We need a tote-handling mast robot: it drives down a warehouse aisle, takes totes off shelves on either side, carries a batch to the picking station and puts them back. Our customers are warehouse integrators who build it into their own storage systems, so it has to fit their racks as they stand. Totes are 600 x 400 mm, up to 300 mm high and 40 kg, stored lengthwise two deep. Aisles are 1,000 mm wide, and the far end of the back tote is up to 1,750 mm from the middle of the aisle. Shelves run from 550 mm to 4.1 m. It should carry six totes a trip and cope with one that stands 12 mm out of place along the aisle.

Keep it under 5.4 m high, 1.65 m long and 550 kg empty. I want 1.6 m/s empty and 1.3 m/s loaded with the lift down, and bottom shelf to top shelf in 12 s. Floors are ordinary indoor concrete with dips up to 12 mm, marked with code labels it can steer by, and it charges itself at a dock. People do walk into these aisles, so it must see them, stop in time and not fall over with a tote at the top. We'll certify to ISO 3691-4. If one dies in an aisle, somebody must be able to get it out, and a technician should reach the fuses without stripping the machine.

We'll build about 500 a year. Price it for the middle of the market: reliability sells it, but integrators buy dozens at once and do compare. Our own shop cuts, bends, welds, machines and coats metal and does final assembly. Outside we have regular suppliers for castings, forgings, mouldings, formed plastics, profiles, springs, gears and circuit boards.

---

**What the aisle decides**

Six totes of 40 kg ride along and a seventh may sit on the fork, so I size the chassis for 470 + 280 = 750 kg. The chassis is 1,490 mm long and 876 mm wide over its safety edges. It needs a circle of more than 1,500 mm to turn on the spot, so it can't turn towards a rack in a 1,000 mm aisle. The handling unit has to turn instead, within a 500 mm radius.

| Question | Chosen | Rejected, and why |
|---|---|---|
| Serving both racks | A fork that turns on the lift carriage | A two-way telescope reaches both racks, but not totes carried behind the mast |
| Carrying six totes | Six trays behind the mast | A stack on the chassis gives access only to the top tote |
| Mast | Fixed ladder, its top 4,860 mm up | A telescopic mast saves height that nobody asks for, and its moving section gets in the trays' way |
| Reach | Three sliding stages | Two stages don't fit the turning circle (below) |
| Lift | Two toothed belts, one at each column | A 32 mm ball screw 4.3 m long whips at about 230 rpm: 0.12 m/s at 32 mm lead, where 0.3 is needed. One central belt blocks the totes' way to the trays |
| Uneven floor | Unsprung castors, sprung drive wheels | With sprung castors, 10 mm of travel over their 1,014 mm base moves the mast top 48 mm |

**Reaching the back tote**

Two stages would need about 660 mm of stroke each. With 120 mm for the rail carriages, the plates become 780 mm long. The turning circle gives a chord of about 865 mm there. The remaining 85 mm can't hold the 29 mm that the fingers stand out in front and the 67 mm that the drive pulleys need behind.

Three strokes of 470 mm give 1,410 mm. The fingers then close 1,795 mm from the aisle's middle, and the push bar reaches 1,176 mm, where the back tote's near end needs 1,150. The arms don't carry the tote. They slide it across the 115 mm gap between deck and shelf, which a 600 mm tote bridges.

The arms open 412 mm for a 400 mm tote, and their flared tips and raised fingers accept one that is 16 mm aside. A belt on each side drives the outer plate, and belt loops pass the motion on to the other two stages. If one side jams, the outer loop carries 2 x 293 = 586 N, so it is 20 mm wide and rated at 640 N. Belt preload and the clutch's scatter aren't in that sum yet, and have to be worked out before release.

**What each axis needs and gets**

The moving carriage and fork are estimated at 98 kg, or 138 kg with a tote.

| Axis | Needs | Gets |
|---|---|---|
| Travel | 750 kg x 9.81 x 0.02 = 150 N to roll | 2 x 26 N m / 0.1 m = 520 N |
| Lift | 138 x 9.81 = 1,350 N | 3.2 N m x 30 / 0.051 m = 1,880 N, about 1,700 after losses |
| Turn | At most 12 kg m² to 90°/s in 0.5 s: 38 N m | 0.64 N m x 100 = 64 N m, about 54 after losses |
| Reach | 40 x 9.81 x 0.45 friction = 177 N | Clutch slips at 14 N m / 0.0159 m / 3 = 293 N, about 240 after losses; held to 205 at the top shelf |
| Fingers | To swing free, before the pull starts | 1.5 N m each |

**A 4.5 m mast that also guides**

Each column is one aluminium extrusion, 60 x 150 mm. It holds the roller track, a recess for the belt going up, a chamber for the belt coming down and a separate chamber for cables. One die serves both hands, because the profile can be turned end for end.

The loaded guide rollers stand 278 mm apart. Even with all 138 kg at the fork's pivot, 487 mm ahead of the belts that hold it up, each bears 1,350 x 487 / (2 x 278) = 1.18 kN of its 2.2 kN.

That load also bends the mast. With 385 N m on each column and a second moment of about 6.4 million mm⁴, the top leans 385,000 x 4,300² / (2 x 70,000 x 6,400,000) = 8 mm along the aisle. This would use half of the arms' 16 mm tolerance, so a camera under the fork reads the shelf code and the robot corrects before it reaches out.

The lift's cross shaft is 35 mm C45. An estimated 3.3 kN on each pulley, 66 mm outside its bearing, gives 3,300 x 66 / 4,209 = 52 MPa in the plain bar, and about twice that, 104 MPa, at the middle keyway's notch. Turning C45 endures roughly 200 MPa.

**Grip, and stopping something this tall**

Each drive wheel hangs on a rocker. Its spring is pressed 48 mm at 15 N/mm. With the wheel unit's own weight, that puts about 850 N on the tyre. The wheel moves 15 mm up or down.

The brakes hold 2 x 3 N m x 9 / 0.1 m = 540 N. An empty robot stops from 1.8 m/s in 1.8² / (2 x 1.15) = 1.4 m, and a full one from 1.5 m/s in about 1.6 m. Two laser scanners have a 3 m protective field. It must also cover a full robot at 1.8 m/s, which takes 1.8² / (2 x 0.72) = 2.25 m. Whether the other 0.75 m is enough for the response of scanners, controller and brakes isn't shown; if not, the top speed must come down.

With a tote at the top, the rear castors should lift at about 1.6 m/s². The brakes alone give 540 / 510 = 1.06 m/s². The safety controller still limits travel to 1.0 m/s with the deck above 1 m and to 0.3 m/s above 2.6 m. It holds wheels and lift still while the arms are out.

**How the pieces are made at 500 a year**

| Pieces | Material | Process, and what it asks |
|---|---|---|
| Chassis frame, carriage | Mild steel S235 | Laser cut, bent, welded. Mast pads and bearing seat are milled after welding, which removes the distortion |
| Columns, rungs | Aluminium 6063-T6 | Extruded, sawn, drilled. 1,000 columns a year pay for a die |
| Fork base, arm plates | Aluminium 6061-T6 | Laser cut, milled, black anodised. The larger rails bear on milled shoulders |
| Fork hub, turn ring | Aluminium 6061-T6 | Turned and milled |
| Trays and brackets | Stainless 304 | Laser cut, bent, welded. Totes have no paint to scrape off |
| Covers, fork shells | ABS | Vacuum formed, trimmed, painted. Needs 3° of draft, and far cheaper tools than moulding |
| Panels | Steel DC01, aluminium 5052-H32 | Laser cut and bent |
| Shafts, idler spacers | C45; 42CrMo4 for the finger shafts | Finger shafts and spacers turned; lift and reach shafts sawn and ground, with milled keyways |
| Tote deck | HDPE | Routed |

Wheel drives, castors, servos, gearboxes, bearings, rails, belts, battery, controls and sensors are bought.

**Leads to a fork that lifts, turns and reaches**

Two drag chains hang outside the columns. The right one takes the fork's drive power and one screened safety lead, the left one 24 V, data, the stop signals and the feed that opens the reach brake by hand. Four leads then rise through the fork hub's 90 mm bore. A spring reel keeps each arm's cord taut. A floor camera reads the labels, and charge contacts sit in the tail.

**Assembly and service**

Weld, machine and coat the frame, then fit castors, rockers, lift drive and electrics. Build the mast lying free with its carriage inside, and lower it onto two dowels. One foot has a round hole and the other a slot, so the mast's width may vary by 1 mm each way. Then fit belts, turning ring, the bench-built fork, trays and covers.

The rear cover comes off alone, with six screws, and opens the way to the fuses. A key switch and two hold-to-run buttons release the brakes of wheels and lift. The key's fourth position opens the reach brake and stays on while somebody draws the arms in. The tail takes two towing eyes.

**Check against the brief**

Two changes that I ask for below are still missing from the model that follows, and they hold up its release: speed limits that can't tip the robot in a dead stop, and stronger castors.

| Target | Verdict |
|---|---|
| 1,000 mm aisle | Met on a level floor: 876 mm driving, 916 mm with the fork turning |
| Under 5.4 m high, 1.65 m long, 550 kg | Met: 4.86 m high; 1.51 m long, as the fork's side stands 15 mm past the nose, and about 1.59 m while the fork turns; 470 kg |
| Back tote at 1,750 mm | Met on a level floor: fingers 1,795 mm; the push bar has only 26 mm to spare |
| Racks as they stand | Open: at the rack's front the arms need 63 mm free on each side of a tote; can the buyer say what gap there is? |
| Shelves 550 mm to 4.1 m | Met on a level floor: deck travels from 460 to 4,550 mm |
| Six totes, 40 kg, 300 mm high | Met for height: 318 mm clear over each tray floor. The strength of trays and brackets under 40 kg has yet to be worked out |
| Tote 12 mm out of place | Not shown: the arms take 16 mm, once the camera has corrected the lean, but the 4 mm left must cover positioning and play in the turn, still to be added up |
| 1.6 m/s empty, 1.3 loaded | Missed for now: the robot is set to 1.8 and 1.5 m/s with the deck below 1 m, but these limits aren't yet shown not to tip it in a dead stop |
| Lift in 12 s | Met: about 9 s for the full stroke at 0.5 m/s |
| Dips of 12 mm | Met for grip: the drive wheels follow 15 mm. Sway when a castor drops into a dip: to be tested. Missed at shelves of every height: on a 690 mm track it leans 12 x 4,100 / 690 = 71 mm sideways at the top shelf, with 42 mm free beside the turning fork and 26 mm at the push bar. Even at the bottom shelf, arms that reach 1,389 mm past the deck's edge sink 12 x 1,389 / 690 = 24 mm when it leans towards the rack, and 24 mm is all they clear the shelf by. The computer takes the lean from its inertial unit and the steering error from the floor camera, and bars turning and reaching when together they use up the room, so such a tote stays on its shelf; can the buyer have the floor along the racks levelled to 3 mm, which leaves 26 - 3 x 4,100 / 690 = 8 mm for steering? |
| Floor labels, self-charging | Provided; to be tested |
| Stopping and stability, ISO 3691-4 | To be tested, once scanner range and speed limits are worked out. The 62 mm beside the robot is under the 0.5 m of an ordinary operating zone, so the aisles' zoning must be settled with the buyer |
| Recovery | Wheels, lift and arms can be released from the tail. Against the slip clutch, arms left out in a rack would take 293 N to push in, and at the top the drive itself is held to 205 N so that no castor lifts. The key's fourth position therefore opens the reach brake and stays on. It leaves both buttons dead, so that nobody can lower the fork onto the person at the nose. Drawing arms and tote in from a platform ladder at the nose has to be tested, as nobody on the floor can pull a full tote's 177 N sideways at 4.1 m |
| Access to fuses | Met: under the rear cover |
| Mid-market price, reliability | Not costed; service life not worked out |

Trade-offs, and what they leave open:
- Travel is slow with the lift high, and a low obstacle that the scanners miss remains the worst tipping case. The safety controller's speed limits must be set so that a dead stop against one can't tip the robot, full or empty, since that controller isn't told the load; they have to be worked out and tested, and may cost travel time.
- The loaded speed limit is an ordinary computer setting. The scanner fields are therefore sized for a full robot at full speed.
- If the floor leaves the robot on two diagonal castors, each takes about 2.8 kN, close to its 300 kg rating. The 4% left can't cover jolts and lean, so a stronger castor has to go in.
- The rollers and the suspension's droop stops are set by hand.

design.py (build123d, millimetres) builds the pieces and their assembly, and ends with product, the parts list, where each made piece names the folder of its shop programs. Its other words: bodies: what moves as one, the first standing still; joins: how the copies of a body hold; joints: a tree, each at 0 in the pose drawn; stops: copies that meet at the end of a range; couples: gears, screws, belts and cables; rolls: how it runs on the floor; springs: their two ends; cables: drawn only; order: each copy with the way it comes from, and how far; show: about six seconds of the product at work; along: threaded on before the wire is fixed; carries: the load of its use; yearly: how many are made in a year; spec: the ratings, loads, sizes and flows of such a product; turn: leaves its place by turning; drives: what moves each axis; tools: tool points with their payload. Part 1 of 6:

FILE: design.py
import math
from contextlib import contextmanager
from functools import cache

from build123d import *


X, Y, Z = Vector(1, 0, 0), Vector(0, 1, 0), Vector(0, 0, 1)
SIDES = (1, -1)
LOW, HIGH = (Align.CENTER, Align.CENTER, Align.MIN), (Align.CENTER, Align.CENTER, Align.MAX)
CLEAR = {3: 3.4, 4: 4.5, 5: 5.5, 6: 6.6, 8: 9, 10: 11, 12: 13.5}  # ISO 273, medium
PITCH = {3: 0.5, 4: 0.7, 5: 0.8, 6: 1, 8: 1.25, 10: 1.5, 12: 1.75, 22: 1.5}
CAP_HEADS = {3: (5.5, 2.5), 4: (7, 3), 5: (8.5, 4), 6: (10, 5), 8: (13, 6), 10: (16, 8), 12: (18, 10)}  # ISO 4762: diameter, key
BUTTON_HEADS = {3: (5.7, 2), 4: (7.6, 2.5), 5: (9.5, 3), 6: (10.5, 4)}  # ISO 7380
BUTTON_HOLE = 22.5  # IEC 60947-5-1 panel hole
ALLOY_BEND = 7.5  # inside radius in 5 mm aluminium sheet

# Chassis covers; the nose points to -y
WALL, DRAFT, EDGE_R = 3, 3, 8
HALF_W, HALF_L, NOSE_R, NOSE_ARC, CORNER_R = 430, 737, 1000, 22, 70  # the tail repeats the nose
RIM_Z, LEDGE_Z, SEAM_Y, REAR_TOP = 106, 136, 125, 294
STEP_Y, STEP_R, STEP_ARC, STEP_LEAN = 657, 600, 30, 18  # the wall behind the ledge: an arc that runs out in two flats
DECK_Y, DECK_TOP, DECK_SLOPE, DECK_SECTION = -30, 245, 4, [(262, -6), (298, 0), (332, 38)]
PANEL_Y, PANEL_DEEP, PANEL_SLOPE, PANEL_OUTLINE = -280, 5, 3, [(246, -310), (246, -100, 20), (191, 0, 20)]
PAD_AT, PAD, PAD_SLOPE = (240, -25, 248), (80, 90, 6), 10  # swellings before the mast's feet
FRONT_OPENING = [(0, 4), (68, 4), (80, -8, 8), (290, -8, 8), (356, 46, 8), (356, 160)]
REAR_OPENING = [(0, -559), (210, -559, 8), (210, -270), (356, -270, 8), (356, -100)]
LASER_NOTCH, ADJUST_SLOT, STOP_AT = (84, 88, 8, (0, -680)), (30, 115, 360), (390, -455)
LEDGE_SCREW, PANEL_SCREW, TOP_SCREWS = (360, 630), (139, -312), [(300, 340), (368, 176)]
LAMP_ALONG, LAMP_UP, LENS, LENS_RAKE, LED_PITCH, LED_HOLE = 70, (60, 90), (100, 19, 3), 6, 22, 9
LAMP_MODULE = (52, 37, 4)

# Frame
BASE_Z, BASE_T = 28, 12
FLOOR = BASE_Z + BASE_T
SKIRT_IN, SKIRT_T, SKIRT_TOP, SKIRT_SPLIT, SKIRT_SCREWS = 7, 3, 104, 480, (-440, -250, 200, 440)
BUMPER, EDGE_LEAD_Y = (15, 30), 575
TOW_LUG, TOW_ANGLE, TOW_HOLE = (50, 34, 20), 11, 32  # behind the tail skirt, either side of the charge contacts
WEB_X, WEB_T, WEB_END, WEB_LOW = 268, 12, 410, 150
CROSS_WEB = (820, 70, 8)
BATTERY_WALL_Y, BATTERY_WALL_T, BATTERY_WALL_LIP, BATTERY_WALL_WAY = -285, 5, 42, (240, 100)
CASTOR_AT, CASTOR_H, CASTOR_D, CASTOR_TRAIL, CASTOR_BOLTS, CASTOR_WELL, CASTOR_GAP = (345, 507), 105, 75, 25, 60, 150, 90
BRIDGE_W, BRIDGE_L, BRIDGE_T = 160, 110, 8
PAD_X, PAD_Z, PAD_T, PAD_STOCK, FRONT_PAD_Y, REAR_PAD_Y = (234, 350), 211, 19, 20, (5, 36), (170, 255)  # all four are faced in one cut after welding
PAD_MIDDLE = sum(PAD_X) / 2
FOOT_BOLT_X, FOOT_BOLT_Y, FOOT_DOWEL = [PAD_MIDDLE + s * 41 for s in SIDES], (20.5, 235), (10, 30)  # ISO 2338
FOOT_BOLT_HOLE, FOOT_SLOT = 14.5, 14  # ISO 273, coarse; the left foot takes its dowel in a slot, so that the mast's width may stray by 1 each way
GUSSET_Y, GUSSET_T, FRONT_GUSSET, GEAR_PLATE_T, POST_D = 200, 10, (60, 45, 6), 12, 16
LASER_Y, LASER_Z, LASER_PLATE_T, LASER_WAY, LASER_SCREWS = -650, 105, 5, 78, [(s * 25, 122) for s in SIDES]

# Suspension and wheels
WHEEL_Y, WHEEL_D, TYRE, WHEEL_BOLTS, WHEEL_BODY = -20, 200, (10, 70), 122, 104
AXLE_Z = WHEEL_D / 2
WHEEL_WELL, MOTOR_WELL, MOTOR_ARCH = (318, 115), (195, 52), (62, 72, 60)  # inner edge, half length; in the web: half length, height over the axle, radius
WHEEL_SOCKET = 38
ROCKER_X, ROCKER_T, ROCKER_Y, ROCKER_SWING = 327, 15, -200, 4.8  # the wheel follows hollows and ridges of 15
PIN_D, PIN_COLLAR, HUB_D, HUB_L, BUSH_D = 30, 4, 50, 56, 34
SPRING_AT, SPRING_D, SPRING_WIRE, SPRING_COILS, SPRING_FREE, SEAT_Z, SEAT_T = (367, -385), 42, 5.5, 13, 168, 160, 10  # 15 N/mm: 850 N on each wheel, 620 at full droop
GUIDE_D, GUIDE_L, GUIDE_THREAD, GUIDE_SLOT = 12, 200, 70, (28, 14)
SPRING_SPIGOT, DROOP_NUT = (30, 13, 6), (19, 36)  # DIN 7349, DIN 6334

# Electrics: length, width, height and place
BATTERY, BATTERY_Y, BATTERY_FEET = (400, 195, 150), -180, (218, 72)
FLOOR_CAMERA, CAMERA_HOLE, CAMERA_WINDOW, CAMERA_BRIDGE = (70, 70, 60), 60, 120, (136, 80, 5)
READING_HEIGHT, CAMERA_LENS = 100, 6  # from there a lens of 70 degrees sees 140 of floor
CAMERA_Z = READING_HEIGHT + CAMERA_LENS
CONTACTS, CONTACTS_Y = (100, 58, 28), 709
ON_FLOOR = {"Contactor": ((56, 56, 70), (-105, 300)), "Main fuse": ((70, 36, 34), (-95, 372)), "Branch fuses": ((90, 50, 36), (-205, 368)),
            "Brake resistor": ((60, 140, 30), (105, 320))}
SHELF_Z, SHELF_T, SHELF_Y, SHELF_LIP, SHELF_POSTS, SHELF_WAY = 262, 5, (300, 550), 338, (170, (315, 525)), (250, 312)
ON_SHELF = {"Computer": ((150, 110, 55), (-82, 385)), "Lift amplifier": ((130, 100, 60), (100, 385)),
            "Safety controller": ((70, 60, 80), (-138, 485)), "Converter": ((70, 60, 40), (138, 485))}
EAR, EAR_T = 12, 3  # the mounting ears of these units
SAFETY_ROWS, CONTACT_POLES, BATTERY_DATA_X = (-19, 0, 19), 44, 95
CHASSIS_BOARD, CHASSIS_BOARD_AT, FORK_BOARD, BOARD_T, BOARD_EDGE, BOARD_LIFT = (140, 80), (0, 497), (80, 100), 1.6, 5, 10
CHASSIS_PLUGS = {"supply": (60, 0), "safety": (-60, 0), "computer": (-45, -32), "fork": (43, -32), "release": (-32, -11),
                 **{(use, s): (s * x, y) for use, x, y in (("nose", 15, -32), ("head", 15, 32), ("limit", 42, 32)) for s in SIDES}}
FORK_PLUGS = {"supply": (11, 40), "camera": (-18, 40), "amplifiers": (-30, 0), **{("finger", s): (30, s * 18) for s in SIDES}}
BONNET_W, BONNET_Y, BONNET_Z, BONNET_SCREWS, THIN = 205, (268, 555), (298, 450), ((340, 510), 325), 1.5
ISOLATOR_AT, SWITCH_PANEL_W, SWITCH_PANEL_T = (245, 238), 283, 3
CONTROL_Y, CONTROL_Z, CONTROL_PITCH, CONTROL_WINDOW = 544, 415, 45, (222, 40, 8)  # sunk in the bonnet's back, where they are reached from the aisle
CONTROL_PANEL, CONTROL_LEG, CONTROL_SCREW = (264, 52, 3), (48, 26), (120, 527)  # width, height, thickness; width and foot
CONTROLS = ("Service socket", "Mode switch", "Release button", "Release button", "Reset button")
CORNER_X, CORNER, CORNER_T = 235, (28, 30), 4  # brackets on the foot beam: width, legs

# Mast
COLUMN_X, COLUMN_Y, COLUMN_W, COLUMN_D, COLUMN_TOP = 315, 50, 60, 150, 4718
FOOT_Z, FOOT_T = PAD_Z + PAD_T, 20
COLUMN_Z = FOOT_Z + FOOT_T
INSIDE, OUTSIDE, BACK = COLUMN_X - COLUMN_W / 2, COLUMN_X + COLUMN_W / 2, COLUMN_Y + COLUMN_D
RECESS, TRACK = (27, 14), (-8, 20, 62)  # for the belt and the rollers
PORTS = [(19.5, 26), (-19.5, 73), (19.5, 135), (-19.5, 135)]  # screw ports
VOIDS = [[(-4, 18, 2), (11, 18, 2), (11, 34, 5), (26, 34, 2), (26, 62, 2), (-4, 62, 2)],
         [(-11, 66, 2), (26, 66, 2), (26, 110, 2), (-26, 110, 2), (-26, 82, 2), (-11, 82, 5)],  # the belt's way down
         [(-26, 113, 2), (26, 113, 2), (26, 126, 2), (11, 126, 5), (11, 146, 2), (-11, 146, 2), (-11, 126, 5), (-26, 126, 2)]]  # the cables' own chamber
RUNG_D, RUNG_H, RUNG_SLOTS, RUNG_HOLES, RUNG_SPARE_HOLES, RUNG_HEAD_HOLE = 30, 60, 15, 125, 105, 11
RUNG_GROOVE, RUNG_LIP, SLOT_NUT = (8, 16.5, 7), 2, (16, 7.8, 4.2, 1.8)  # 30 series, slot 8: opening, width, depth; its nut
RUNG_Y, RUNG_SEAT, KEY_HOLE = BACK - RUNG_D / 2, COLUMN_X - 11, 14  # the rungs' screws bear on the inner port
BEAM_Z, FIRST_RUNG, RUNG_PITCH, RUNGS, TRAYS = 420, 560, 380, 10, 6
RUNG_Z = [BEAM_Z, *(FIRST_RUNG + k * RUNG_PITCH for k in range(RUNGS))]
TRAY_W, TRAY_Y, TRAY_NOSE, TRAY_RIMS = 407, (76.5, 666.5), (12, 6, 28), (23, 36)  # for 600 x 400 totes up to 300 high
TRAY_FALL = 2  # the apron is level; behind the rung the floor falls to the back rim, so that a tote stays in when the robot brakes
TRAY_FLARE = (160, 34, 15)  # start, length and angle of the rims' lead-in
TRAY_ARM = (145, 420, 4, 12)  # half width, length, thickness, height at the tip
FOOT_PANEL, FOOT_PANEL_W, FOOT_PANEL_SCREW = [(48, 212), (48, 262), (168.5, 384), (168.5, 418)], (244, 280), 233
FOOT_PANEL_RELIEF = (24, 24, 4)  # at its lower corners, for the bolts of the hoist's bearings
STOP_Z, STOP_Y, STOP_BRACKET_T, STOP_SCREWS, WIRE_HOLES = 1403, 232, 3, 17, (300, 1455)
CHAIN_X, CHAIN_Y, CHAIN_Z, CHAIN_D, ANCHOR_Y, ANCHOR_H = 366, (60, 158), 2880, 30, 135, 120
CHAIN_LOOP_Z, FEED_Z = 1490, 3060
CABLE_BUSHES, BUSH_WALL = {"column": (20, 4), "head": (15, 6), "plate": (30, 10), "skirt": (10, 3)}, 1.2  # hole and depth
SWITCH_Y, SWITCH_Z = 143, (330, 4630)
HEAD_T, HEAD_Y, HEAD_W, HEAD_TOP, HEAD_LIP, HEAD_SKIRT, HEAD_SCREW = 6, (30, 206), 356, 4860, 4690, 268, (222, 4699)
HEAD_LAMP, HEAD_LAMP_AT, HEAD_LAMP_SCREW = (44, 112, 14), (326, 4795), 35

# Lift
LIFT_PULLEY = (40, 8, 30)  # HTD 8M: teeth, pitch, belt width
SHAFT_Y, SHAFT_Z, SHAFT_D, SHAFT_HALF, SHAFT_SLOT, IDLER_Z = 103, 164, 35, 338, 50, 4795
LIFT_KEY, LIFT_KEYS = (10, 8, 5), [(-308, 50), (0, 50), (308, 50)]  # DIN 6885: width, height, depth in the shaft
LIFT_GEARBOX, LIFT_GEARBOX_BOLTS, LIFT_SLEEVE, LIFT_COLLAR = (100, 110, 110), 38, 50, 14
UCF_SIDE, UCF_BOLTS, UCF_T, UCF_GRUB = 117, 92, 16, 38.5  # UCF207
TORQUE_ARM, TORQUE_ARM_T, TORQUE_PIN, TORQUE_PLAY = 96, 10, (24, 20), (0.5, 4)  # the arm's fork is free on its pin: across, and up and down
CHEEK_T, IDLER_AXLE, IDLER_BEARING_W, AXLE_SHORT = 5, 20, 12, 1.2  # the axle ends inside the cheek, so that its screw always clamps
IDLER_SPACER = 12.1  # three to an idler; the middle one is 0.1 longer than the idler's land, so that the screw's force passes by the balls
CHEEK_GAP = 1.5 * IDLER_SPACER + IDLER_BEARING_W + 0.1
BUFFER_AT, BUFFER = (268, 65), 30
BELT_SLOT, KEEPER, KEEPER_GAP, KEEPER_ANGLE = (40, 20, 6), (16, 44), 1.2, 68  # two pins under each pulley keep the belt in its teeth
DECK_Z, DECK_LOW, DECK_HIGH = 2710, 460, 4550

# Carriage; heights from the fork's deck
YOKE_Y, YOKE_T, YOKE_LOW, YOKE_SILL = 33, 12, -194, -40
YOKE_WING, YOKE_HOLES = (333, -157), [(305, -126), (321, -126), (190, -154)]
CHEEK_X, SLED_T, SLED_BACK, SLED_END, SLED_H = 269, 12, 125, (112, 44), (-180, 138)  # the limit switches see the back between the two ends
ROLLER_D, ROLLER_PLAY, MAIN_ROLLERS = 40, 0.1, [(-160, 1), (-84, -1), (-20, 1), (118, -1)]  # the outer two bear 900 N each; no stud is level with the arms' loops and rails
ROLLER_THROW, STUD_D, STUD_L, THIN_NUT, SIDE_PAD, SIDE_PAD_H = 1, 12, 19.5, (18, 6), (30, 10), (-122, 20)  # all are set and locked from between the sleds
CLAMP_H, CLAMP, CLAMP_SCREWS, CHAIN_H = (-15, 80), (48, 80), (19.5, 25), 15
TENSIONER_T, TENSIONER_LIP, DRAW_BOLT, CLAMP_SLOT, CLAMP_SLACK = 4, 28, 17, (33, 9), 20  # the lower clamp comes up 20 and has 4 more
PIVOT_Y, PAN_R, PAN_FLARE, PAN_TOP, PAN_T, PAN_LOW, PAN_WALL, PAN_HOLE = -435, 150, 6, -93, 12, -135, 4, 180
RIB_X, RIB_T, RIB_WAY, BELLY_Y, BELLY_T, BELLY_SCREWS = 127, 10, (-42, -135), -200, 2, (-440, -225)
BELLY_POST = (0, PIVOT_Y - 137)
RING_BORE, RING_D, RING_H, RING_CIRCLES, RING_BOLTS = 115, 240, 28, (139, 217), 12  # crossed roller ring
RING_SEAT, RING_PLAY, RING_LIP = 2, 0.05, 3  # the pan is milled after welding, and the turn ring is centred on the bearing
TURN_RING, TURN_RING_H, TURN_RING_BORE, TURN_PULLEY = (96, 8, 15), 20, 195, (24, 8, 15)  # HTD 8M
TURN_RING_FLANGE, H8M = (248, 2), (2.64, 3.63, 6.6, 1)  # groove to ISO 13050: root radius, depth, flank angle, tip radius
TURN_X, TURN_STOP, TURN_STOP_ANGLE = -323, 137, 8  # belt 1152 long
TURN_SWITCH, TURN_FLAG = (144, 110), (16, 28)  # they meet when the fork faces the trays
TURN_PLATE, TURN_FEET, TURN_SLOT, TURN_SLACK = (68, 108, 5), (16, 44), (17, 9), 6  # the drive slides 6 toward the ring and 2 away
GUARD_R, GUARD_H, GUARD_BORE, GUARD_POSTS = (130, 42), (-82, -48), 246, [(-207, 38), (-207, -38), (-266, 0)]
RING_TOP = PAN_TOP - RING_SEAT + RING_H
FORK_HUB_D, FORK_HUB_BORE, FORK_PILOT, SPIGOT = 160, 90, 110, 5

# Fork, about its pivot at deck level; the arms run out along +x
OPENING, SHELL_BACK, SHELL_TIP, SHELL_SEAM = 206, -240, 330, 150  # takes a 600 x 400 tote
SHELL_OUT, SHELL_MID, SHELL_R, SHELL_CORNER, SHELL_REAR = 325, 25, 1500, 45, (-351, 20)
SHELL_TOP, SHELL_BOTTOM, SHELL_EDGE, SHELL_NOSE = 165, -52, 10, (285, 45, 18)  # the skin turns in at the tip: half width there, angle, radius
GROOVES, GROOVE_W, GROOVE_DEEP = (-2, 106), 15, 6
SHELL_SCREWS = {"Shell standoff": (-228, 294, (34, 10, 3)), "Shell tip standoff": (304, 290, (12, 9, 3))}  # along the fork, seat and pocket; the front ones end the grooves
HOOD_APEX, HOOD_R, HOOD_TOP, HOOD_BOTTOM, HOOD_SCREW = -380, 450, 180, -104, (-287, 52)
FORK_Z, FORK_T, FORK_SCREWS = -42, 12, (-255, -130, 20, 170, 320)
FORK_TOP = FORK_Z + FORK_T
FORK_DOWEL, FORK_DOWELS, FORK_DOWEL_SLOT = (6, 20), (245, -192), 9  # ISO 2338, in the base's milled edges; the rear one stands in a slot
TOTE_DECK, DECK_T, BEARER_Y, BEARER, BEARER_X, DECK_SCREWS, DECK_LEAD = (-236, 385, 203), 10, 175, 20, (-205, 364), (-170, 75, 320), 6
BULKHEAD_T, BULKHEAD_FOOT, BULKHEAD_SCREWS, BULKHEAD_SIDE = 5, -212, (-222, (60, 190)), (-272, (62, 132))
ON_BULKHEAD, AMPLIFIER, FORK_BOARD_AT = {"Turn amplifier": (85, 90), "Reach amplifier": (-165, 90)}, (86, 60, 35), (162, 104)
FORK_CAMERA_X, FORK_CAMERA_SCREW = 340, 20
HOME_SWITCH, HOME_SWITCH_AT = (12, 40), (-43, 55)  # it sees the push bar when the arms are in

# Arms: a fixed plate and three that slide
INNER_T, ARM_T, GUIDE_H = 6, 8, 13
INNER_Y = OPENING + INNER_T / 2
MIDDLE_Y = OPENING + INNER_T + GUIDE_H + ARM_T / 2
OUTER_Y, FIXED_Y = MIDDLE_Y + ARM_T + GUIDE_H, MIDDLE_Y + 2 * (ARM_T + GUIDE_H)
FORK_HALF = FIXED_Y - ARM_T / 2
ARM_BACK, ARM_TIP, ARM_TOP, STROKE = -230, 364, 160, 470
OUTER_LOW, MIDDLE_H, INNER_LOW = 60, (70, 136), 24  # the inner plates pass over the trays' rims
ARM_LEAD, ARM_LEAD_ANGLE = 5.5, 30  # with the tips, the arms find a tote that stands 16 aside
TIP_X, TIP_H, TIP_W, TIP_T, TIP_FLARE, TIP_SCREWS = (290, 384), 80, 24, 3, 15, [(299, 0), (349, -6), (349, 6)]
OUTER_TAIL, MIDDLE_TAIL = (-211, -139, 16), (-205, -165, 41)  # back, front, lower edge
RAIL_L, RAIL_SEAT, SEAT_FIT, POCKET_X = 590, 1.5, 0.05, 238  # size 15 rails and their carriages bear on the shoulders of milled seats
POCKET_ROOM = 0.1  # more for the carriages, whose width is not ground to a fit
RAIL_H, RAIL_PITCH, RAIL_HOLES, BLOCKS, BLOCK_HOLES = {12: 110, 15: 86}, {12: 75, 15: 40}, {12: 8, 15: 15}, {12: (273, 341), 15: (274, 334)}, {12: 20, 15: 25}
RAIL_X = ARM_TIP - RAIL_L / 2
LOOP_X, GRIP_X, GRIP_SCREW = (-223, 350), -185, 9
OUTER_IDLER, MIDDLE_IDLER = (20, 3, 20), (20, 3, 10)  # HTD 3M; the outer loop carries twice the fingers' force
LOOP_RISE, LOOP_PIN_L, GRIP_W = ({OUTER_IDLER: outer, MIDDLE_IDLER: middle} for outer, middle in ((12, 7), (40, 30), (28, 18)))
CLEVIS, LOOP_PIN = (12, 12, 8), 5  # each idler's pin is held at both ends: room beside the idler, bridge, lug; ISO 8734
INNER_GRIP, INNER_GRIP_AT, INNER_GRIP_SCREWS = (22, 26), (-194, 139.5), (6, 7.5)
LOOP_ENDS, DRIVE_ENDS, GRIP_SLOT = (285, 319), (-193, -159), (10, 6)  # a clamp at each belt end; slots give tension and timing
OUTER_LOOP, MIDDLE_LOOP = OUTER_LOW - LOOP_RISE[OUTER_IDLER], MIDDLE_H[1] + LOOP_RISE[MIDDLE_IDLER]
REACH_PULLEY, REACH_X, REACH_BELT_Y, DRIVE_GRIP_H = (20, 5, 15), (-278, 344), 235.5, 25  # HTD 5M
FIXED_BACK = REACH_X[0] - 19
REACH_D, REACH_HALF, REACH_SLEEVE, REACH_GEARBOX_Y, REACH_FEET = 17, 274, 30, -85, 22
REACH_BEARING, REACH_BEARING_W = 30, 7  # 6903
REACH_THROW, REACH_CLUTCH, CLAMP_WINDOW = 1.5, (45, 16), (62, 12)  # the idler's eccentric tensions the belt; a driver reaches its clamps through the window
ARM_ENCODER, ARM_ENCODER_Y, ARM_ENCODER_HUB, TETHER_SCREW, TETHER_T = (50, 30), -180, (27, 9), (-16, -9), 1  # on the shaft, behind the clutch
SEAT_PLAY = 0.02  # of ground shafts in their hubs, and of bearings bonded into aluminium
SLOT_PLAY = 0.05  # of a dowel across its milled slot
REACH_KEY, REACH_KEYS = (5, 5, 3), [(-254, 20), (REACH_GEARBOX_Y, 20), (254, 20)]  # DIN 6885
ARM_STOP, ARM_STOP_H, STOP_DOG = (16, 20), 6, (-195, -165, 0)  # the dog under the outer plate's tail: back, front, lower edge
PUSHER_X, PUSHER_T, PUSHER_H, PUSHER_SCREWS = -238, 4, (25, 85), (-203, (38, 72))
FINGER_Y, FINGER_H, FINGER_X, FINGER_T, FINGER_L, FINGER_HUB = 225, 55, 385.2, 8, 68, 9  # 619 from the push bar, for a tote of 600
FINGER_BLOCK, FINGER_SCREWS, FINGER_MOTOR_X, FINGER_MOTOR_SCREWS = (332, 32, 26, 40), [(338, 37), (349, 37)], 317, [(279, 33), (309, 33)]
FINGER_SPACER = (15, 10.2, 20)
BARRIER_AT, BARRIER_SCREW = (125, 82), 12
CORD_AT, REEL, REEL_SCREWS, REEL_NOZZLE = (221.5, 37), (66, 36, (26, 126)), (66, 112), 15  # a spring reel keeps each arm's cord straight
JUNCTION, JUNCTION_X, JUNCTION_SCREWS = (30, 12, (28, 84)), 47, (52, 75)

# Bought units, to their catalogue sizes
PULLEY_W, PULLEY_RIM, GROOVE = {30: 36, 20: 23, 15: 19, 10: 13}, {8: 2.8, 5: 2.6, 3: 1.8}, {8: (5.3, 3.6), 5: (3.1, 2.2), 3: (1.8, 1.3)}
LIFT_HUB, TURN_HUB, REACH_HUB = (70, 14), (34, 12), (30, 19.5)  # of the pulleys: diameter, length
LIFT_SERVO, TURN_SERVO, REACH_SERVO = (80, 110, 42, 19), (60, 68, 32, 14), (60, 78, 30, 14)  # flange, motor, brake, shaft
ENCODER_L, LIFT_NECK, REACH_GEARBOX = 26, 60, 60
TURN_GEARBOX_H, TURN_PILOT, TURN_BOLTS, TURN_SHAFT, TURN_SHAFT_L = 60, (40, 3), 52, 14, 35  # size 60 planetary gearbox
WASHER, CASTOR_T, BATTERY_FOOT_T, SWITCH_T = (40, 3), 10, 5, 18
ROLLER_COLLAR, ROLLER_W, CLAMP_T, LINK_L, STRIP_H, TURN_POST = 5, 18, 8.5, 60, 8, (16, 48)
RAIL, RAIL_SINK, RAIL_DRILLING = {12: (12, 8, 10), 15: (15, 10, 12.6)}, 4.5, {12: 25, 15: 40}  # width, height, waist
GUIDE_BLOCK, BLOCK_THREAD = {12: (45.4, 32.4, 27, 3, 13), 15: (58.8, 43.4, 32, 4, 16)}, {12: 3.5, 15: 4}  # length, its steel body, width, gap, height
GRIP, DRIVE_GRIP, FINGER_MOTOR_L, BARRIER_T = (30, 11.5), (30, (11, 31), 20), 46, 11
TURN_WASHER, WASHER_M12 = (15, 5.3, 2), (24, 13, 2.5)  # DIN 7349, ISO 7089
SPRING_PIN_D, SPRING_PIN_L, SPRING_PIN_WALL, SPRING_PIN_CHAMFER, SPRING_PIN_SLOT = 3, 16, 0.6, 0.6, 0.36  # ISO 8752
TURN_KEY, TURN_BELT_H = (5, 5, 3), RING_TOP + TURN_RING_FLANGE[1] + TURN_RING[2] / 2


# Helpers

def tan(angle):
    return math.tan(math.radians(angle))


def sin(angle):
    return math.sin(math.radians(angle))


def cos(angle):
    return math.cos(math.radians(angle))


def polygon(points):
    """A face through points (u, v), or (u, v, radius) at a rounded corner."""
    face = Face(Wire.make_polygon([(p[0], p[1], 0) for p in points]))
    for p in points:
        if len(p) > 2 and p[2] > 0:
            face = face.fillet_2d(p[2], [face.vertices().sort_by_distance((p[0], p[1], 0))[0]])
    return face if face.normal_at().Z > 0 else -face


def both(points):
    """The right half of an outline, followed by its mirror image."""
    return [*(p for p in points if p[0] or len(p) > 2), *((-p[0], *p[1:]) for p in reversed(points) if p[0])]


def oblong(long, wide, radius=0, at=(0, 0)):
    return [(at[0] + u * long / 2, at[1] + v * wide / 2, radius) for u, v in ((1, -1), (1, 1), (-1, 1), (-1, -1))]


def span(u0, u1, v0, v1, radius=0):
    return polygon(oblong(u1 - u0, v1 - v0, radius, ((u0 + u1) / 2, (v0 + v1) / 2)))


def quad(u, v, at=(0, 0)):
    return [(at[0] + a * u, at[1] + b * v) for a in SIDES for b in SIDES]


def circle(d, count, start=0):
    return [(d / 2 * cos(start + 360 * k / count), d / 2 * sin(start + 360 * k / count)) for k in range(count)]


def beside(points, gap, closed=False):
    """The line that runs a gap to the left of the given one."""
    p = [Vector(q[0], q[1]) for q in points]
    lefts = [Z.cross((b - a).normalized()) for a, b in zip(p, p[1:] + p[:1] if closed else p[1:])]
    pairs = zip([lefts[-1 if closed else 0], *lefts], [*lefts, lefts[-1]])
    return [tuple(q + (m + n) * (gap / (1 + m.dot(n))))[:2] for q, (m, n) in zip(p, pairs)]


def turns(points):
    return [0, *(Vector(b[0] - a[0], b[1] - a[1]).cross(Vector(c[0] - b[0], c[1] - b[1])).Z for a, b, c in zip(points, points[1:], points[2:])), 0]


def skin_line(points, inset):
    """A line with rounded corners, moved into the material on its left."""
    return [(*q, p[2] - (inset if turn > 0 else -inset) if len(p) > 2 and p[2] else 0) for p, q, turn in zip(points, beside(points, inset), turns(points))]


def strip(points, thick, radius=None):
    """The section of bent sheet that lies to the left of a line; radius is the inner one of its bends."""
    if radius:
        points = [(*p, turn and radius + thick * (turn > 0)) for p, turn in zip(points, turns(points))]
    return polygon([*points, *reversed(skin_line(points, thick))])


def on(point, out, across=None):
    """A place on a face: its z points out of the face."""
    return Plane(point, x_dir=across, z_dir=out).location


def holes(d, points):
    """Round holes in the sketch in hand."""
    with Locations(*points):
        Circle(d / 2, mode=Mode.SUBTRACT)


def slots(size, points, turn=0):
    """Slots in the sketch in hand."""
    with Locations(*points):
        SlotOverall(*size, rotation=turn, mode=Mode.SUBTRACT)


def drill(d, depth, places):
    """Holes that go into the faces at these places."""
    with Locations(*places):
        Cylinder(d / 2, depth, align=HIGH, mode=Mode.SUBTRACT)


def pierce(d, places):
    """Holes through a thin wall."""
    drill(d, 10, [p * Pos(0, 0, 2) for p in places])


def countersink(d, depth, places, deeper=0):
    """Holes for ISO 10642 screws."""
    with Locations(*places):
        CounterSinkHole(CLEAR[d] / 2, 1.12 * d + deeper, depth, 90)


def block(x0, x1, y0, y1, z0, z1, mode=Mode.ADD):
    with Locations(((x0 + x1) / 2, (y0 + y1) / 2, z0)):
        Box(x1 - x0, y1 - y0, z1 - z0, align=LOW, mode=mode)


def disc(d, z0, z1, mode=Mode.ADD):
    with Locations((0, 0, z0)):
        Cylinder(d / 2, z1 - z0, align=LOW, mode=mode)


def lathe(points):
    """A body of revolution about z through points (diameter, z)."""
    revolve(Plane.XZ * polygon([(p[0] / 2, *p[1:]) for p in points]), Axis.Z)


def sharp(solid):
    """The edges at which two faces meet at an angle."""
    meet = {}
    for face in solid.faces():
        for edge in face.edges():
            meet.setdefault(edge, []).append(face.normal_at(edge @ 0.5))
    return [edge for edge, normals in meet.items() if len(normals) == 2 and normals[0].dot(normals[1]) < cos(5)]


def dish(plane, points, grow, depth, slope=45):
    """A flat floor with sloping walls, for pockets and pads in formed sheet."""
    rims = []
    for z in (0, depth):
        out = grow * tan(slope / 2) + z / tan(slope)
        rims.append((plane.offset(z) * polygon([(*q, p[2] + out if len(p) > 2 and p[2] else 0) for p, q in zip(points, beside(points, -out, True))])).outer_wire())
    return Solid.make_loft(rims, ruled=True)


def tip_radius(wheel):
    """Over the teeth of an HTD pulley."""
    teeth, pitch, _ = wheel
    return round(teeth * pitch / (2 * math.pi) - {3: 0.381, 5: 0.572, 8: 0.686}[pitch], 2)


def belt_back(wheel):
    """Thickness of an HTD belt behind its teeth."""
    return {3: 1.2, 5: 1.7, 8: 2.2}[wheel[1]]


BELT_FACE = SHAFT_Y - tip_radius(LIFT_PULLEY)  # the toothed side of the lift belts' front run
CLAMP_BED = BELT_FACE - belt_back(LIFT_PULLEY) - YOKE_Y - YOKE_T
BELT_RUNS = [SHAFT_Y + s * (tip_radius(LIFT_PULLEY) + (belt_back(LIFT_PULLEY) - GROOVE[LIFT_PULLEY[1]][1]) / 2) for s in SIDES]  # the middle of back and teeth
DROOP_ARM = ROCKER_Y - SPRING_AT[1] + DROOP_NUT[0] / 2  # from the pivot to where the seat meets the nut's edge
DROOP_Z = round(AXLE_Z + (SEAT_Z + SEAT_T - AXLE_Z) / cos(ROCKER_SWING) + DROOP_ARM * tan(ROCKER_SWING), 1)
KEEPER_R = tip_radius(LIFT_PULLEY) + belt_back(LIFT_PULLEY) + KEEPER_GAP + KEEPER[0] / 2
KEEPERS = [(SHAFT_Y + s * KEEPER_R * sin(KEEPER_ANGLE), SHAFT_Z - KEEPER_R * cos(KEEPER_ANGLE)) for s in SIDES]
BEARING_BOLTS = quad(UCF_BOLTS / 2, UCF_BOLTS / 2, (SHAFT_Y, SHAFT_Z))
TORQUE_AT = ((LIFT_GEARBOX[2] + TORQUE_ARM_T + TORQUE_PIN[1]) / 2, SHAFT_Y, SHAFT_Z - TORQUE_ARM)
DECK = Pos(0, DECK_Y, DECK_TOP) * Rot(DECK_SLOPE, 0, 0)
TRAY_PLACE = Pos(0, BACK, RUNG_H / 2) * Rot(-TRAY_FALL, 0, 0)
PANEL = Pos(0, PANEL_Y, DECK_TOP + (PANEL_Y - DECK_Y) * tan(DECK_SLOPE) + DECK_SECTION[0][1] - PANEL_DEEP) * Rot(PANEL_SLOPE, 0, 0)
HOOD_ROOF = Pos(SHELL_BACK, 0, HOOD_TOP) * Rot(0, -DRAFT, 0)
STOP_PLACE = DECK * Pos(STOP_AT[0], STOP_AT[1] - DECK_Y, DECK_SECTION[-1][1])
PANEL_PLACES = [PANEL * Pos(s * PANEL_SCREW[0], PANEL_SCREW[1] - PANEL_Y) for s in SIDES]
LEDGE_PLACES = [Pos(s * LEDGE_SCREW[0], -LEDGE_SCREW[1], LEDGE_Z) for s in SIDES]
TOP_PLACES = [Pos(s * x, -y, REAR_TOP) for x, y in TOP_SCREWS for s in SIDES]
TOW_PLACES = [Pos(0, NOSE_R - HALF_L) * Rot(0, 0, s * TOW_ANGLE) * on((0, SKIRT_IN - NOSE_R, FLOOR + TOW_LUG[1] / 2), -Y, X) for s in SIDES]
CORNER_PLACES = [Pos(s * CORNER_X, BACK, BEAM_Z + RUNG_H / 2) for s in SIDES]
CONTROL_PLACES = [on(((k - 2) * CONTROL_PITCH, CONTROL_Y, CONTROL_Z), Y, X) for k in range(len(CONTROLS))]
CONTROL_SCREWS = [Pos(s * CONTROL_SCREW[0], CONTROL_SCREW[1], SHELF_Z + SHELF_T + CONTROL_PANEL[2]) for s in SIDES]
HOOD_PLACES = [HOOD_ROOF * Pos(HOOD_SCREW[0] - SHELL_BACK, s * HOOD_SCREW[1]) for s in SIDES]
SHELL_PLACES = [(x, seat, h) for x, seat, _ in SHELL_SCREWS.values() for h in GROOVES]
SHELL_GAPS = {piece: seat - WALL - FIXED_Y - ARM_T / 2 for piece, (_, seat, _) in SHELL_SCREWS.items()}
RAIL_SCREWS = {size: [(RAIL_X + (k - (count - 1) / 2) * RAIL_PITCH[size], RAIL_H[size]) for k in range(count)] for size, count in RAIL_HOLES.items()}
BLOCK_SCREWS = {size: [p for x in BLOCKS[size] for p in quad(pitch / 2, pitch / 2, (x, RAIL_H[size]))] for size, pitch in BLOCK_HOLES.items()}
BLOCK_SINK = {12: 1.2, 15: 0}  # of the countersunk heads under the plate's face
RAIL_GROOVE, CARRIAGE_POCKET = (ARM_BACK - 16, RAIL[15][0]), (POCKET_X, GUIDE_BLOCK[15][2] + POCKET_ROOM)  # start and width
ARM_STOPS = (STOP_DOG[0] - ARM_STOP[0] / 2, STOP_DOG[1] + STROKE + ARM_STOP[0] / 2)
TURN_STOPS = [(s * TURN_STOP * cos(TURN_STOP_ANGLE), PIVOT_Y - TURN_STOP * sin(TURN_STOP_ANGLE)) for s in SIDES]
HEAD_CABLE_HOLES, PAN_CABLE_HOLES = [(s * COLUMN_X, BACK - 13) for s in SIDES], [(s * 160, YOKE_Y - 45) for s in SIDES]
SWITCH_CABLE_HOLE = (8 - BUFFER_AT[0], SWITCH_Y)
TRACK_Y = [COLUMN_Y + v for v in TRACK[1:]]
ROLLER_PLACES = [(TRACK_Y[way > 0] - way * (ROLLER_D / 2 + ROLLER_PLAY), h) for h, way in MAIN_ROLLERS]
SIDE_PADS = [(sum(TRACK_Y) / 2, h) for h in SIDE_PAD_H]
TURN_FLAG_AT = (-TURN_SWITCH[1], PIVOT_Y + TURN_SWITCH[0])
TURN_SWITCH_SCREWS = [(TURN_SWITCH[0], TURN_SWITCH[1] + s * 20) for s in SIDES]


def step_flat(side, along, up):
    """A place on the flat of the nose wall that carries a lamp."""
    return Pos(0, STEP_R - STEP_Y) * Rot(0, 0, side * STEP_ARC) * Pos(side * along, -STEP_R, LEDGE_Z) * Rot(90 - STEP_LEAN, 0, 0) * Pos(0, up)


def column_cable_holes(side):
    """For the leads that run inside a column."""
    return [on((side * COLUMN_X, BACK, z), Y) for z in (*WIRE_HOLES, FEED_Z)]


def ears(size, at=(0, 0)):
    """The two screws of a unit with mounting ears."""
    return [(at[0] + s * (size[0] + EAR) / 2, at[1]) for s in SIDES]


def board_holes(size, at=(0, 0)):
    return quad(size[0] / 2 - BOARD_EDGE, size[1] / 2 - BOARD_EDGE, at)


def grip_screws(x, h):
    return [(x + s * GRIP_SCREW, h) for s in SIDES]


def end_screws(ends, h):
    """The screws of the two clamps at a belt's ends."""
    return [p for x in ends for p in grip_screws(x, h)]


# Chassis covers

def nose_line(inset, start):
    """Round the nose from the left side to the right, as seen from above."""
    apex = -HALF_L - NOSE_R * (1 / cos(NOSE_ARC) - 1)
    corner = apex + HALF_W * tan(NOSE_ARC)
    return skin_line([(-HALF_W, start), (-HALF_W, corner, CORNER_R), (0, apex, NOSE_R), (HALF_W, corner, CORNER_R), (HALF_W, start)], inset)


def chassis_skin(inset, front, low=RIM_Z, past=0):
    """Outside (inset 0) or inside of a chassis cover, its nose toward -y."""
    high, seam = 340, (SEAM_Y if front else -SEAM_Y) - 0.5 + past + inset
    axis = Axis((0, STEP_R - STEP_Y, 0), Z)
    with BuildPart() as skin:
        with BuildSketch(Plane.XY.offset(low)):
            add(polygon(nose_line(inset / cos(DRAFT) + (low - RIM_Z) * tan(DRAFT), seam + 50)))
        extrude(amount=high - low, taper=DRAFT)
        if front:
            (x0, z0), (x1, z1), (x2, z2) = DECK_SECTION
            top = skin_line(both([(500, z2), (x2, z2, 12), (x1, z1, 10), (x0, z0, 30)]), inset)
            extrude(DECK * (Plane.XZ * polygon([*top, (-500, 200), (500, 200)])), 900, both=True, mode=Mode.SUBTRACT)
        else:
            split(bisect_by=Plane.XY.offset(REAR_TOP - inset), keep=Keep.BOTTOM)
        step = skin_line([(-STEP_Y + 250 * tan(STEP_LEAN), LEDGE_Z + 250), (-STEP_Y, LEDGE_Z, 5), (-STEP_Y - 250, LEDGE_Z)], inset)
        ends = [(Plane.YZ * polygon([*step, (-STEP_Y - 250, LEDGE_Z + 250)])).rotate(axis, s * STEP_ARC) for s in SIDES]
        flats = [Solid.extrude(end, Vector(s * cos(STEP_ARC), sin(STEP_ARC)) * 300) for end, s in zip(ends, SIDES)]
        add(Solid.revolve(ends[1], 2 * STEP_ARC, axis).fuse(*flats), mode=Mode.SUBTRACT)
        split(bisect_by=Plane.XZ.offset(-seam))
        fillet([e for e in sharp(skin.part) if e.center().Z > low + 1 and e.center().Y < seam - 1], EDGE_R - inset)
        if front:
            add(dish(Plane(PANEL).offset(-inset), both(PANEL_OUTLINE), inset, 8, 30), mode=Mode.SUBTRACT)
            add([dish(Plane(Pos(s * PAD_AT[0], *PAD_AT[1:]) * Rot(180 + PAD_SLOPE, 0, 0)).offset(inset), oblong(*PAD), -inset, 20, 30) for s in SIDES])
    return skin.part


def front_windows():
    wide, long, x = ADJUST_SLOT
    over_springs = [oblong(wide, long, wide / 2 - 1, (s * x, SPRING_AT[1])) for s in SIDES]
    return [polygon(p) for p in (both(FRONT_OPENING), oblong(*LASER_NOTCH), *over_springs)]


def rear_windows():
    return [polygon(both(REAR_OPENING)), polygon(oblong(*LASER_NOTCH))]


def led_places():
    return [step_flat(s, LAMP_ALONG + k * LED_PITCH, up) for s in SIDES for up in LAMP_UP for k in (-1, 0, 1)]


@cache
def make_front_cover():
    with BuildPart() as cover:
        add(chassis_skin(0, True))
        add(chassis_skin(WALL, True, RIM_Z - WALL), mode=Mode.SUBTRACT)
        extrude(front_windows(), 400, mode=Mode.SUBTRACT)
        pierce(CLEAR[5], LEDGE_PLACES + PANEL_PLACES)
        pierce(BUTTON_HOLE, [STOP_PLACE])
        pierce(LED_HOLE, led_places())
    return cover.part


@cache
def make_rear_cover():
    with BuildPart() as cover:
        add(chassis_skin(0, False))
        add(chassis_skin(WALL, False, RIM_Z - WALL), mode=Mode.SUBTRACT)
        extrude(rear_windows(), 400, mode=Mode.SUBTRACT)
        pierce(CLEAR[5], LEDGE_PLACES + TOP_PLACES)
    return cover.part


@cache
def make_nose_lens():
    long, high, thick = LENS
    with BuildPart() as lens:
        with BuildSketch():
            add(polygon([(u - math.copysign(LENS_RAKE, v), v, 5) for u, v, _ in oblong(long - LENS_RAKE, high)]))
        extrude(amount=thick / 2, both=True)
    return lens.part


# Frame

@cache
def make_base_plate():
    nose = nose_line(SKIRT_IN + SKIRT_T, 0)[1:-1]
    with BuildPart() as plate:
        with BuildSketch():
            add(polygon([*nose, *((-x, -y, r) for x, y, r in nose)]))
            for edge, half in (WHEEL_WELL, MOTOR_WELL):
                add([span(*sorted((s * edge, s * (HALF_W + 15))), WHEEL_Y - half, WHEEL_Y + half, 15) for s in SIDES], mode=Mode.SUBTRACT)
            holes(CASTOR_WELL, quad(*CASTOR_AT))
            add([polygon(oblong(CASTOR_WELL / 2, CASTOR_GAP, at=p)) for p in quad(CASTOR_AT[0] + CASTOR_WELL / 3, CASTOR_AT[1])], mode=Mode.SUBTRACT)  # open to the skirt
            holes(CAMERA_WINDOW, [(0, WHEEL_Y)])
            holes(12, [(s * SPRING_AT[0], SPRING_AT[1]) for s in SIDES])
            holes(8, quad(*BATTERY_FEET, (0, BATTERY_Y)))
            holes(5, ears(CONTACTS, (0, CONTACTS_Y - 12)) + [p for unit in ON_FLOOR.values() for p in ears(*unit)])
        extrude(amount=BASE_T)
        drill(6, 20, [on((s * (HALF_W - SKIRT_IN - SKIRT_T), y, BASE_T / 2), s * X) for s in SIDES for y in SKIRT_SCREWS])
    return plate.part


def end_skirt(window):
    with BuildPart() as skirt:
        with BuildSketch(Plane.XY.offset(BASE_Z)):
            add(strip(nose_line(SKIRT_IN, -SKIRT_SPLIT), SKIRT_T))
        extrude(amount=SKIRT_TOP - BASE_Z)
        pierce(CABLE_BUSHES["skirt"][0], [on((HALF_W - SKIRT_IN, -EDGE_LEAD_Y, SKIRT_TOP - BUMPER[1] / 2), X)])  # the safety edge's lead
        if window:
            block(-CONTACTS[0] / 2 - 2, CONTACTS[0] / 2 + 2, -HALF_L, -HALF_L + 20, FLOOR - 1, FLOOR + CONTACTS[2] + 2, Mode.SUBTRACT)
            pierce(TOW_HOLE, TOW_PLACES)
    return skirt.part


@cache
def make_nose_skirt():
    return end_skirt(False)


@cache
def make_tail_skirt():
    return end_skirt(True)


@cache
def make_side_skirt():
    with BuildPart() as skirt:
        with BuildSketch(Plane.YZ):
            add(span(1 - SKIRT_SPLIT, SKIRT_SPLIT - 1, BASE_Z, SKIRT_TOP, 2))
            holes(CLEAR[6], [(y, BASE_Z + BASE_T / 2) for y in SKIRT_SCREWS])
        extrude(amount=SKIRT_T / 2, both=True)
    return skirt.part


@cache
def make_side_web():
    (front, fore), (aft, rear), (half, high, arch), slot, top = FRONT_PAD_Y, REAR_PAD_Y, MOTOR_ARCH, SHAFT_SLOT / 2, FOOT_Z - 2
    with BuildPart() as web:
        with BuildSketch(Plane.YZ):
            add(polygon([(-WEB_END, FLOOR), (WEB_END, FLOOR), (WEB_END, WEB_LOW - 40), (rear + 15, PAD_Z, 10), (aft, PAD_Z), (aft, top),
                         (SHAFT_Y + slot, top), (SHAFT_Y + slot, SHAFT_Z - slot, slot - 2), (SHAFT_Y - slot, SHAFT_Z - slot, slot - 2), (SHAFT_Y - slot, top),
                         (fore, top), (fore, PAD_Z), (front - 95, PAD_Z, 20), (ROCKER_Y, WEB_LOW, 20), (-WEB_END, WEB_LOW - 40)]))
            add(span(WHEEL_Y - half, WHEEL_Y + half, FLOOR - half, AXLE_Z + high, arch), mode=Mode.SUBTRACT)  # the wheel motor passes
            holes(PIN_D + 0.3, [(ROCKER_Y, AXLE_Z)])
            holes(12, BEARING_BOLTS)
            holes(8, KEEPERS)
            holes(40, [(-330, 80), (290, 100)])  # cable ways
        extrude(amount=WEB_T / 2, both=True)
    return web.part


@cache
def make_cross_web():
    long, high, thick = CROSS_WEB
    with BuildPart() as web:
        with BuildSketch(Plane.XZ):
            add(polygon(both([(long / 2, FLOOR), (long / 2, FLOOR + high / 2, 5), (WEB_X + 40, FLOOR + high, 20)])))
            holes(CABLE_BUSHES["plate"][0], [(0, FLOOR + high / 2)])
        extrude(amount=thick / 2, both=True)
    return web.part


def battery_wall_ways():
    return [on((s * BATTERY_WALL_WAY[0], BATTERY_WALL_Y - BATTERY_WALL_T, BATTERY_WALL_WAY[1]), -Y) for s in SIDES]


@cache
def make_battery_wall():
    under = lambda y: PANEL.position.Z + (y - PANEL_Y) * tan(PANEL_SLOPE) - WALL / cos(PANEL_SLOPE)
    lip = BATTERY_WALL_Y - BATTERY_WALL_LIP
    with BuildPart() as wall:
        with BuildSketch(Plane.YZ):
            add(strip([(BATTERY_WALL_Y, FLOOR), (BATTERY_WALL_Y, under(BATTERY_WALL_Y)), (lip, under(lip))], BATTERY_WALL_T, BATTERY_WALL_T))
        extrude(amount=WEB_X, both=True)
        pierce(CABLE_BUSHES["plate"][0], battery_wall_ways())
        pierce(5, [p * Pos(0, 0, -WALL) for p in PANEL_PLACES])
    return wall.part


@cache
def make_castor_bridge():
    half = BRIDGE_W / 2
    with BuildPart() as bridge:
        with BuildSketch(Plane.YZ):
            add(strip([(-half, FLOOR), (-half, CASTOR_H), (half, CASTOR_H), (half, FLOOR)], BRIDGE_T, 10))
        extrude(amount=BRIDGE_L / 2, both=True)
        drill(CLEAR[8], BRIDGE_T, [(*p, CASTOR_H + BRIDGE_T) for p in quad(CASTOR_BOLTS / 2, CASTOR_BOLTS / 2)])
    return bridge.part

def mast_pad(ends, y, dowelled=False):
    """About its own middle in x, at the robot's own y, from its underside."""
    with BuildPart() as pad:
        with BuildSketch():
            add(span(PAD_X[0] - PAD_MIDDLE, PAD_X[1] - PAD_MIDDLE, *ends))
            holes(12, [(x - PAD_MIDDLE, y) for x in FOOT_BOLT_X])
            if dowelled:
                holes(FOOT_DOWEL[0], [(0, y)])
        extrude(amount=PAD_T)
    return pad.part


@cache
def make_front_pad():
    return mast_pad(FRONT_PAD_Y, FOOT_BOLT_Y[0], True)


@cache
def make_rear_pad():
    return mast_pad(REAR_PAD_Y, FOOT_BOLT_Y[1])


@cache
def make_gusset():
    with BuildPart() as gusset:
        with BuildSketch(Plane.XZ):
            add(polygon([(WEB_X + WEB_T, FLOOR), (PAD_X[1] + 40, FLOOR), (PAD_X[1] - 4, PAD_Z), (WEB_X + WEB_T, PAD_Z)]))
        extrude(amount=GUSSET_T / 2, both=True)
    return gusset.part


@cache
def make_front_gusset():
    (long, high, thick), web = FRONT_GUSSET, WEB_X + WEB_T
    with BuildPart() as gusset:
        with BuildSketch(Plane.XZ):
            add(polygon([(web, PAD_Z - high), (web + 8, PAD_Z - high), (web + long, PAD_Z - 8), (web + long, PAD_Z), (web, PAD_Z)]))
        extrude(amount=thick / 2, both=True)
    return gusset.part


@cache
def make_gearbox_plate():
    """About the pin on which the torque arm bears."""
    with BuildPart() as plate:
        with BuildSketch(Plane.YZ):
            add(polygon(both([(40, FLOOR - TORQUE_AT[2]), (20, 20, 10)])))
            holes(TORQUE_PIN[0] / 2, [(0, 0)])
        extrude(amount=GEAR_PLATE_T)
    return plate.part


@cache
def make_torque_arm():
    """The gearbox rides on the shaft; this arm only keeps it from turning, so that it is no third bearing."""
    half, tip = LIFT_GEARBOX[0] / 2 + 2, -TORQUE_ARM - 18
    jaw, root = (TORQUE_PIN[0] + TORQUE_PLAY[0]) / 2, TORQUE_PIN[0] / 2 + TORQUE_PLAY[1] - TORQUE_ARM
    with BuildPart() as arm:
        with BuildSketch(Plane.YZ):
            add(polygon(both([(jaw, root, 10), (jaw, tip, 4), (jaw + 18, tip, 6), (half, -half, 20), (half, half, 8)])))
            holes(LIFT_SLEEVE + 4, [(0, 0)])
            holes(CLEAR[8], quad(LIFT_GEARBOX_BOLTS, LIFT_GEARBOX_BOLTS))
        extrude(amount=TORQUE_ARM_T)
    return arm.part


@cache
def make_camera_bridge():
    """Holds the floor camera at its reading distance, over the window in the base."""
    (wide, long, thick), top = CAMERA_BRIDGE, CAMERA_Z - CAMERA_BRIDGE[2]
    with BuildPart() as bridge:
        with BuildSketch(Plane.XZ):
            add(strip([(-wide / 2, FLOOR), (-wide / 2, top), (wide / 2, top), (wide / 2, FLOOR)], thick, thick))
        extrude(amount=long / 2, both=True)
        drill(CAMERA_HOLE, thick, [(0, 0, CAMERA_Z)])
        drill(5, thick, [(*p, CAMERA_Z) for p in ears(FLOOR_CAMERA)])
    return bridge.part


@cache
def make_tow_lug():
    """About its thread, which takes a DIN 580 M12 eye bolt when the robot must be towed."""
    wide, high, thick = TOW_LUG
    with BuildPart() as lug:
        with BuildSketch():
            add(polygon(both([(wide / 2, -high / 2), (wide / 2, high / 2, 10)])))
            holes(12, [(0, 0)])
        extrude(amount=-thick)
    return lug.part


@cache
def make_laser_plate():
    with BuildPart() as plate:
        with BuildSketch(Plane.XZ):
            add(polygon(both([(38, FLOOR), (38, 135, 6)])))
            holes(CLEAR[4], LASER_SCREWS)
            holes(CABLE_BUSHES["plate"][0], [(0, LASER_WAY)])
        extrude(amount=-LASER_PLATE_T)
    return plate.part


def post(long):
    with BuildPart() as bar:
        disc(POST_D, 0, long)
        drill(5, 18, [(0, 0, long)])
    return bar.part


@cache
def make_ledge_post():
    return post(LEDGE_Z - WALL - FLOOR)


@cache
def make_cover_post():
    return post(REAR_TOP - WALL - FLOOR)


@cache
def make_shelf_post():
    return post(SHELF_Z - FLOOR)


# Suspension

@cache
def make_rocker_plate():
    nose = SPRING_AT[1] - 17
    heel = round(AXLE_Z + (FLOOR - AXLE_Z + (ROCKER_Y - nose) * sin(ROCKER_SWING)) / cos(ROCKER_SWING), 1)  # the bump stop
    with BuildPart() as plate:
        with BuildSketch(Plane.YZ):
            add(polygon([(nose, heel), (nose + 22, heel), (nose + 50, 75, 15), (ROCKER_Y, 60, 50), (WHEEL_Y, 50), (WHEEL_Y, SEAT_Z), (nose, SEAT_Z)]))
            with Locations((WHEEL_Y, AXLE_Z)):
                Circle(72)
                holes(WHEEL_BODY + 2, [(0, 0)])
                holes(CLEAR[6], circle(WHEEL_BOLTS, 8))
            holes(HUB_D + 0.3, [(ROCKER_Y, AXLE_Z)])
        extrude(amount=ROCKER_T / 2, both=True)
    return plate.part


@cache
def make_rocker_hub():
    with BuildPart() as hub:
        lathe([(BUSH_D + 1, 0), (HUB_D - 1, 0), (HUB_D, 0.5), (HUB_D, HUB_L - 0.5), (HUB_D - 1, HUB_L), (BUSH_D + 1, HUB_L), (BUSH_D, HUB_L - 0.5), (BUSH_D, 0.5)])
    return hub.part


@cache
def make_spring_seat():
    with BuildPart() as seat:
        with BuildSketch():
            add(span(ROCKER_X - SPRING_AT[0] - 6, 26, -22, 50, 6))
            slots(GUIDE_SLOT, [(0, 0)], 90)
        extrude(amount=SEAT_T / 2, both=True)
    return seat.part


@cache
def make_rocker_pin():
    end, journal = PIN_COLLAR + HUB_L + 4.3, PIN_D - 0.04
    with BuildPart() as pin:
        lathe([(0, -WEB_T), (PIN_D - 2, -WEB_T), (PIN_D, 1 - WEB_T), (PIN_D, 0), (44, 0), (44, PIN_COLLAR), (journal, PIN_COLLAR), (journal, end - 1), (journal - 2, end), (0, end)])
        drill(8, 24, [(0, 0, end)])
    return pin.part


@cache
def make_suspension_spring():
    with BuildPart() as spring:
        disc(SPRING_D, 0, SEAT_Z - FLOOR)
        disc(SPRING_D - 2 * SPRING_WIRE, 0, SEAT_Z - FLOOR, Mode.SUBTRACT)
    return spring.part


# Electrics bay

@cache
def make_electrics_shelf():
    half, top = BONNET_W - THIN, SHELF_Z + SHELF_T
    with BuildPart() as shelf:
        with BuildSketch(Plane.XZ.offset(-SHELF_Y[1])):
            add(strip([(-half, SHELF_LIP), (-half, SHELF_Z), (half, SHELF_Z), (half, SHELF_LIP)], SHELF_T, ALLOY_BEND))
        extrude(amount=SHELF_Y[1] - SHELF_Y[0])
        for s in SIDES:  # ears that guide the leads from the columns and the isolator
            with BuildSketch(Plane.YZ.offset(s * half)):
                add(polygon([(SHELF_Y[0], SHELF_Z + 24), (SHELF_Y[0], SHELF_LIP), (SHELF_WAY[0] - 26, SHELF_LIP, 6), (SHELF_WAY[0] - 26, SHELF_Z + 24, 6)]))
                holes(CABLE_BUSHES["plate"][0], [SHELF_WAY])
            extrude(amount=-s * SHELF_T)
        drill(CLEAR[5], SHELF_T, [(s * SHELF_POSTS[0], y, top) for s in SIDES for y in SHELF_POSTS[1]])
        drill(4, SHELF_T, [(*p, top) for unit in ON_SHELF.values() for p in ears(*unit)])
        drill(3, SHELF_T, [(*p, top) for p in board_holes(CHASSIS_BOARD, CHASSIS_BOARD_AT)])
        drill(5, SHELF_T + CONTROL_PANEL[2], CONTROL_SCREWS)
        drill(5, SHELF_T, [on((s * half, y, BONNET_SCREWS[1]), s * X) for s in SIDES for y in BONNET_SCREWS[0]])
    return shelf.part


@cache
def make_electrics_bonnet():
    (front, back), (low, top), bend = BONNET_Y, BONNET_Z, 2 * THIN
    with BuildPart() as bonnet:
        with BuildSketch(Plane.XZ.offset(-back + bend + 1)):
            add(strip([(BONNET_W, low), (BONNET_W, top), (-BONNET_W, top), (-BONNET_W, low)], THIN, THIN))
        extrude(amount=back - bend - 1 - front)
        with BuildSketch(Plane.YZ):
            add(strip([(back, low), (back, top), (front, top)], THIN, THIN))
        extrude(amount=BONNET_W - bend, both=True)
        with BuildSketch(Plane.YZ):  # vents
            with Locations((425, 392)), GridLocations(20, 0, 9, 1):
                SlotOverall(60, 6, rotation=90)
            holes_at = [(y, BONNET_SCREWS[1]) for y in BONNET_SCREWS[0]]
            with Locations(*holes_at):
                Circle(CLEAR[5] / 2)
        extrude(amount=BONNET_W, both=True, mode=Mode.SUBTRACT)
        extrude(Plane.XZ.offset(-back) * polygon(oblong(*CONTROL_WINDOW, (0, CONTROL_Z))), bend, both=True, mode=Mode.SUBTRACT)
    return bonnet.part


@cache
def make_switch_panel():
    """Fast to the foot beam: isolator and antenna stay wired when the bonnet comes off."""
    (wide, leg), thick, top, back = CORNER, SWITCH_PANEL_T, BONNET_Z[1], BONNET_Y[0] - 1
    with BuildPart() as panel:
        with BuildSketch(Plane.XY.offset(top)):
            add(span(-SWITCH_PANEL_W, SWITCH_PANEL_W, BACK + 2 * thick, back, 4))
            holes(BUTTON_HOLE, [(s * ISOLATOR_AT[0], ISOLATOR_AT[1]) for s in SIDES])
        extrude(amount=-thick)
        for s in SIDES:
            with BuildSketch(Plane.YZ.offset(s * CORNER_X)):
                add(strip([(BACK, top + leg), (BACK, top - thick), (BACK + 3 * thick, top - thick)], thick, thick))
            extrude(amount=wide / 2, both=True)
        drill(6, thick, [on((s * CORNER_X, BACK, top + leg / 2), -Y) for s in SIDES])
    return panel.part
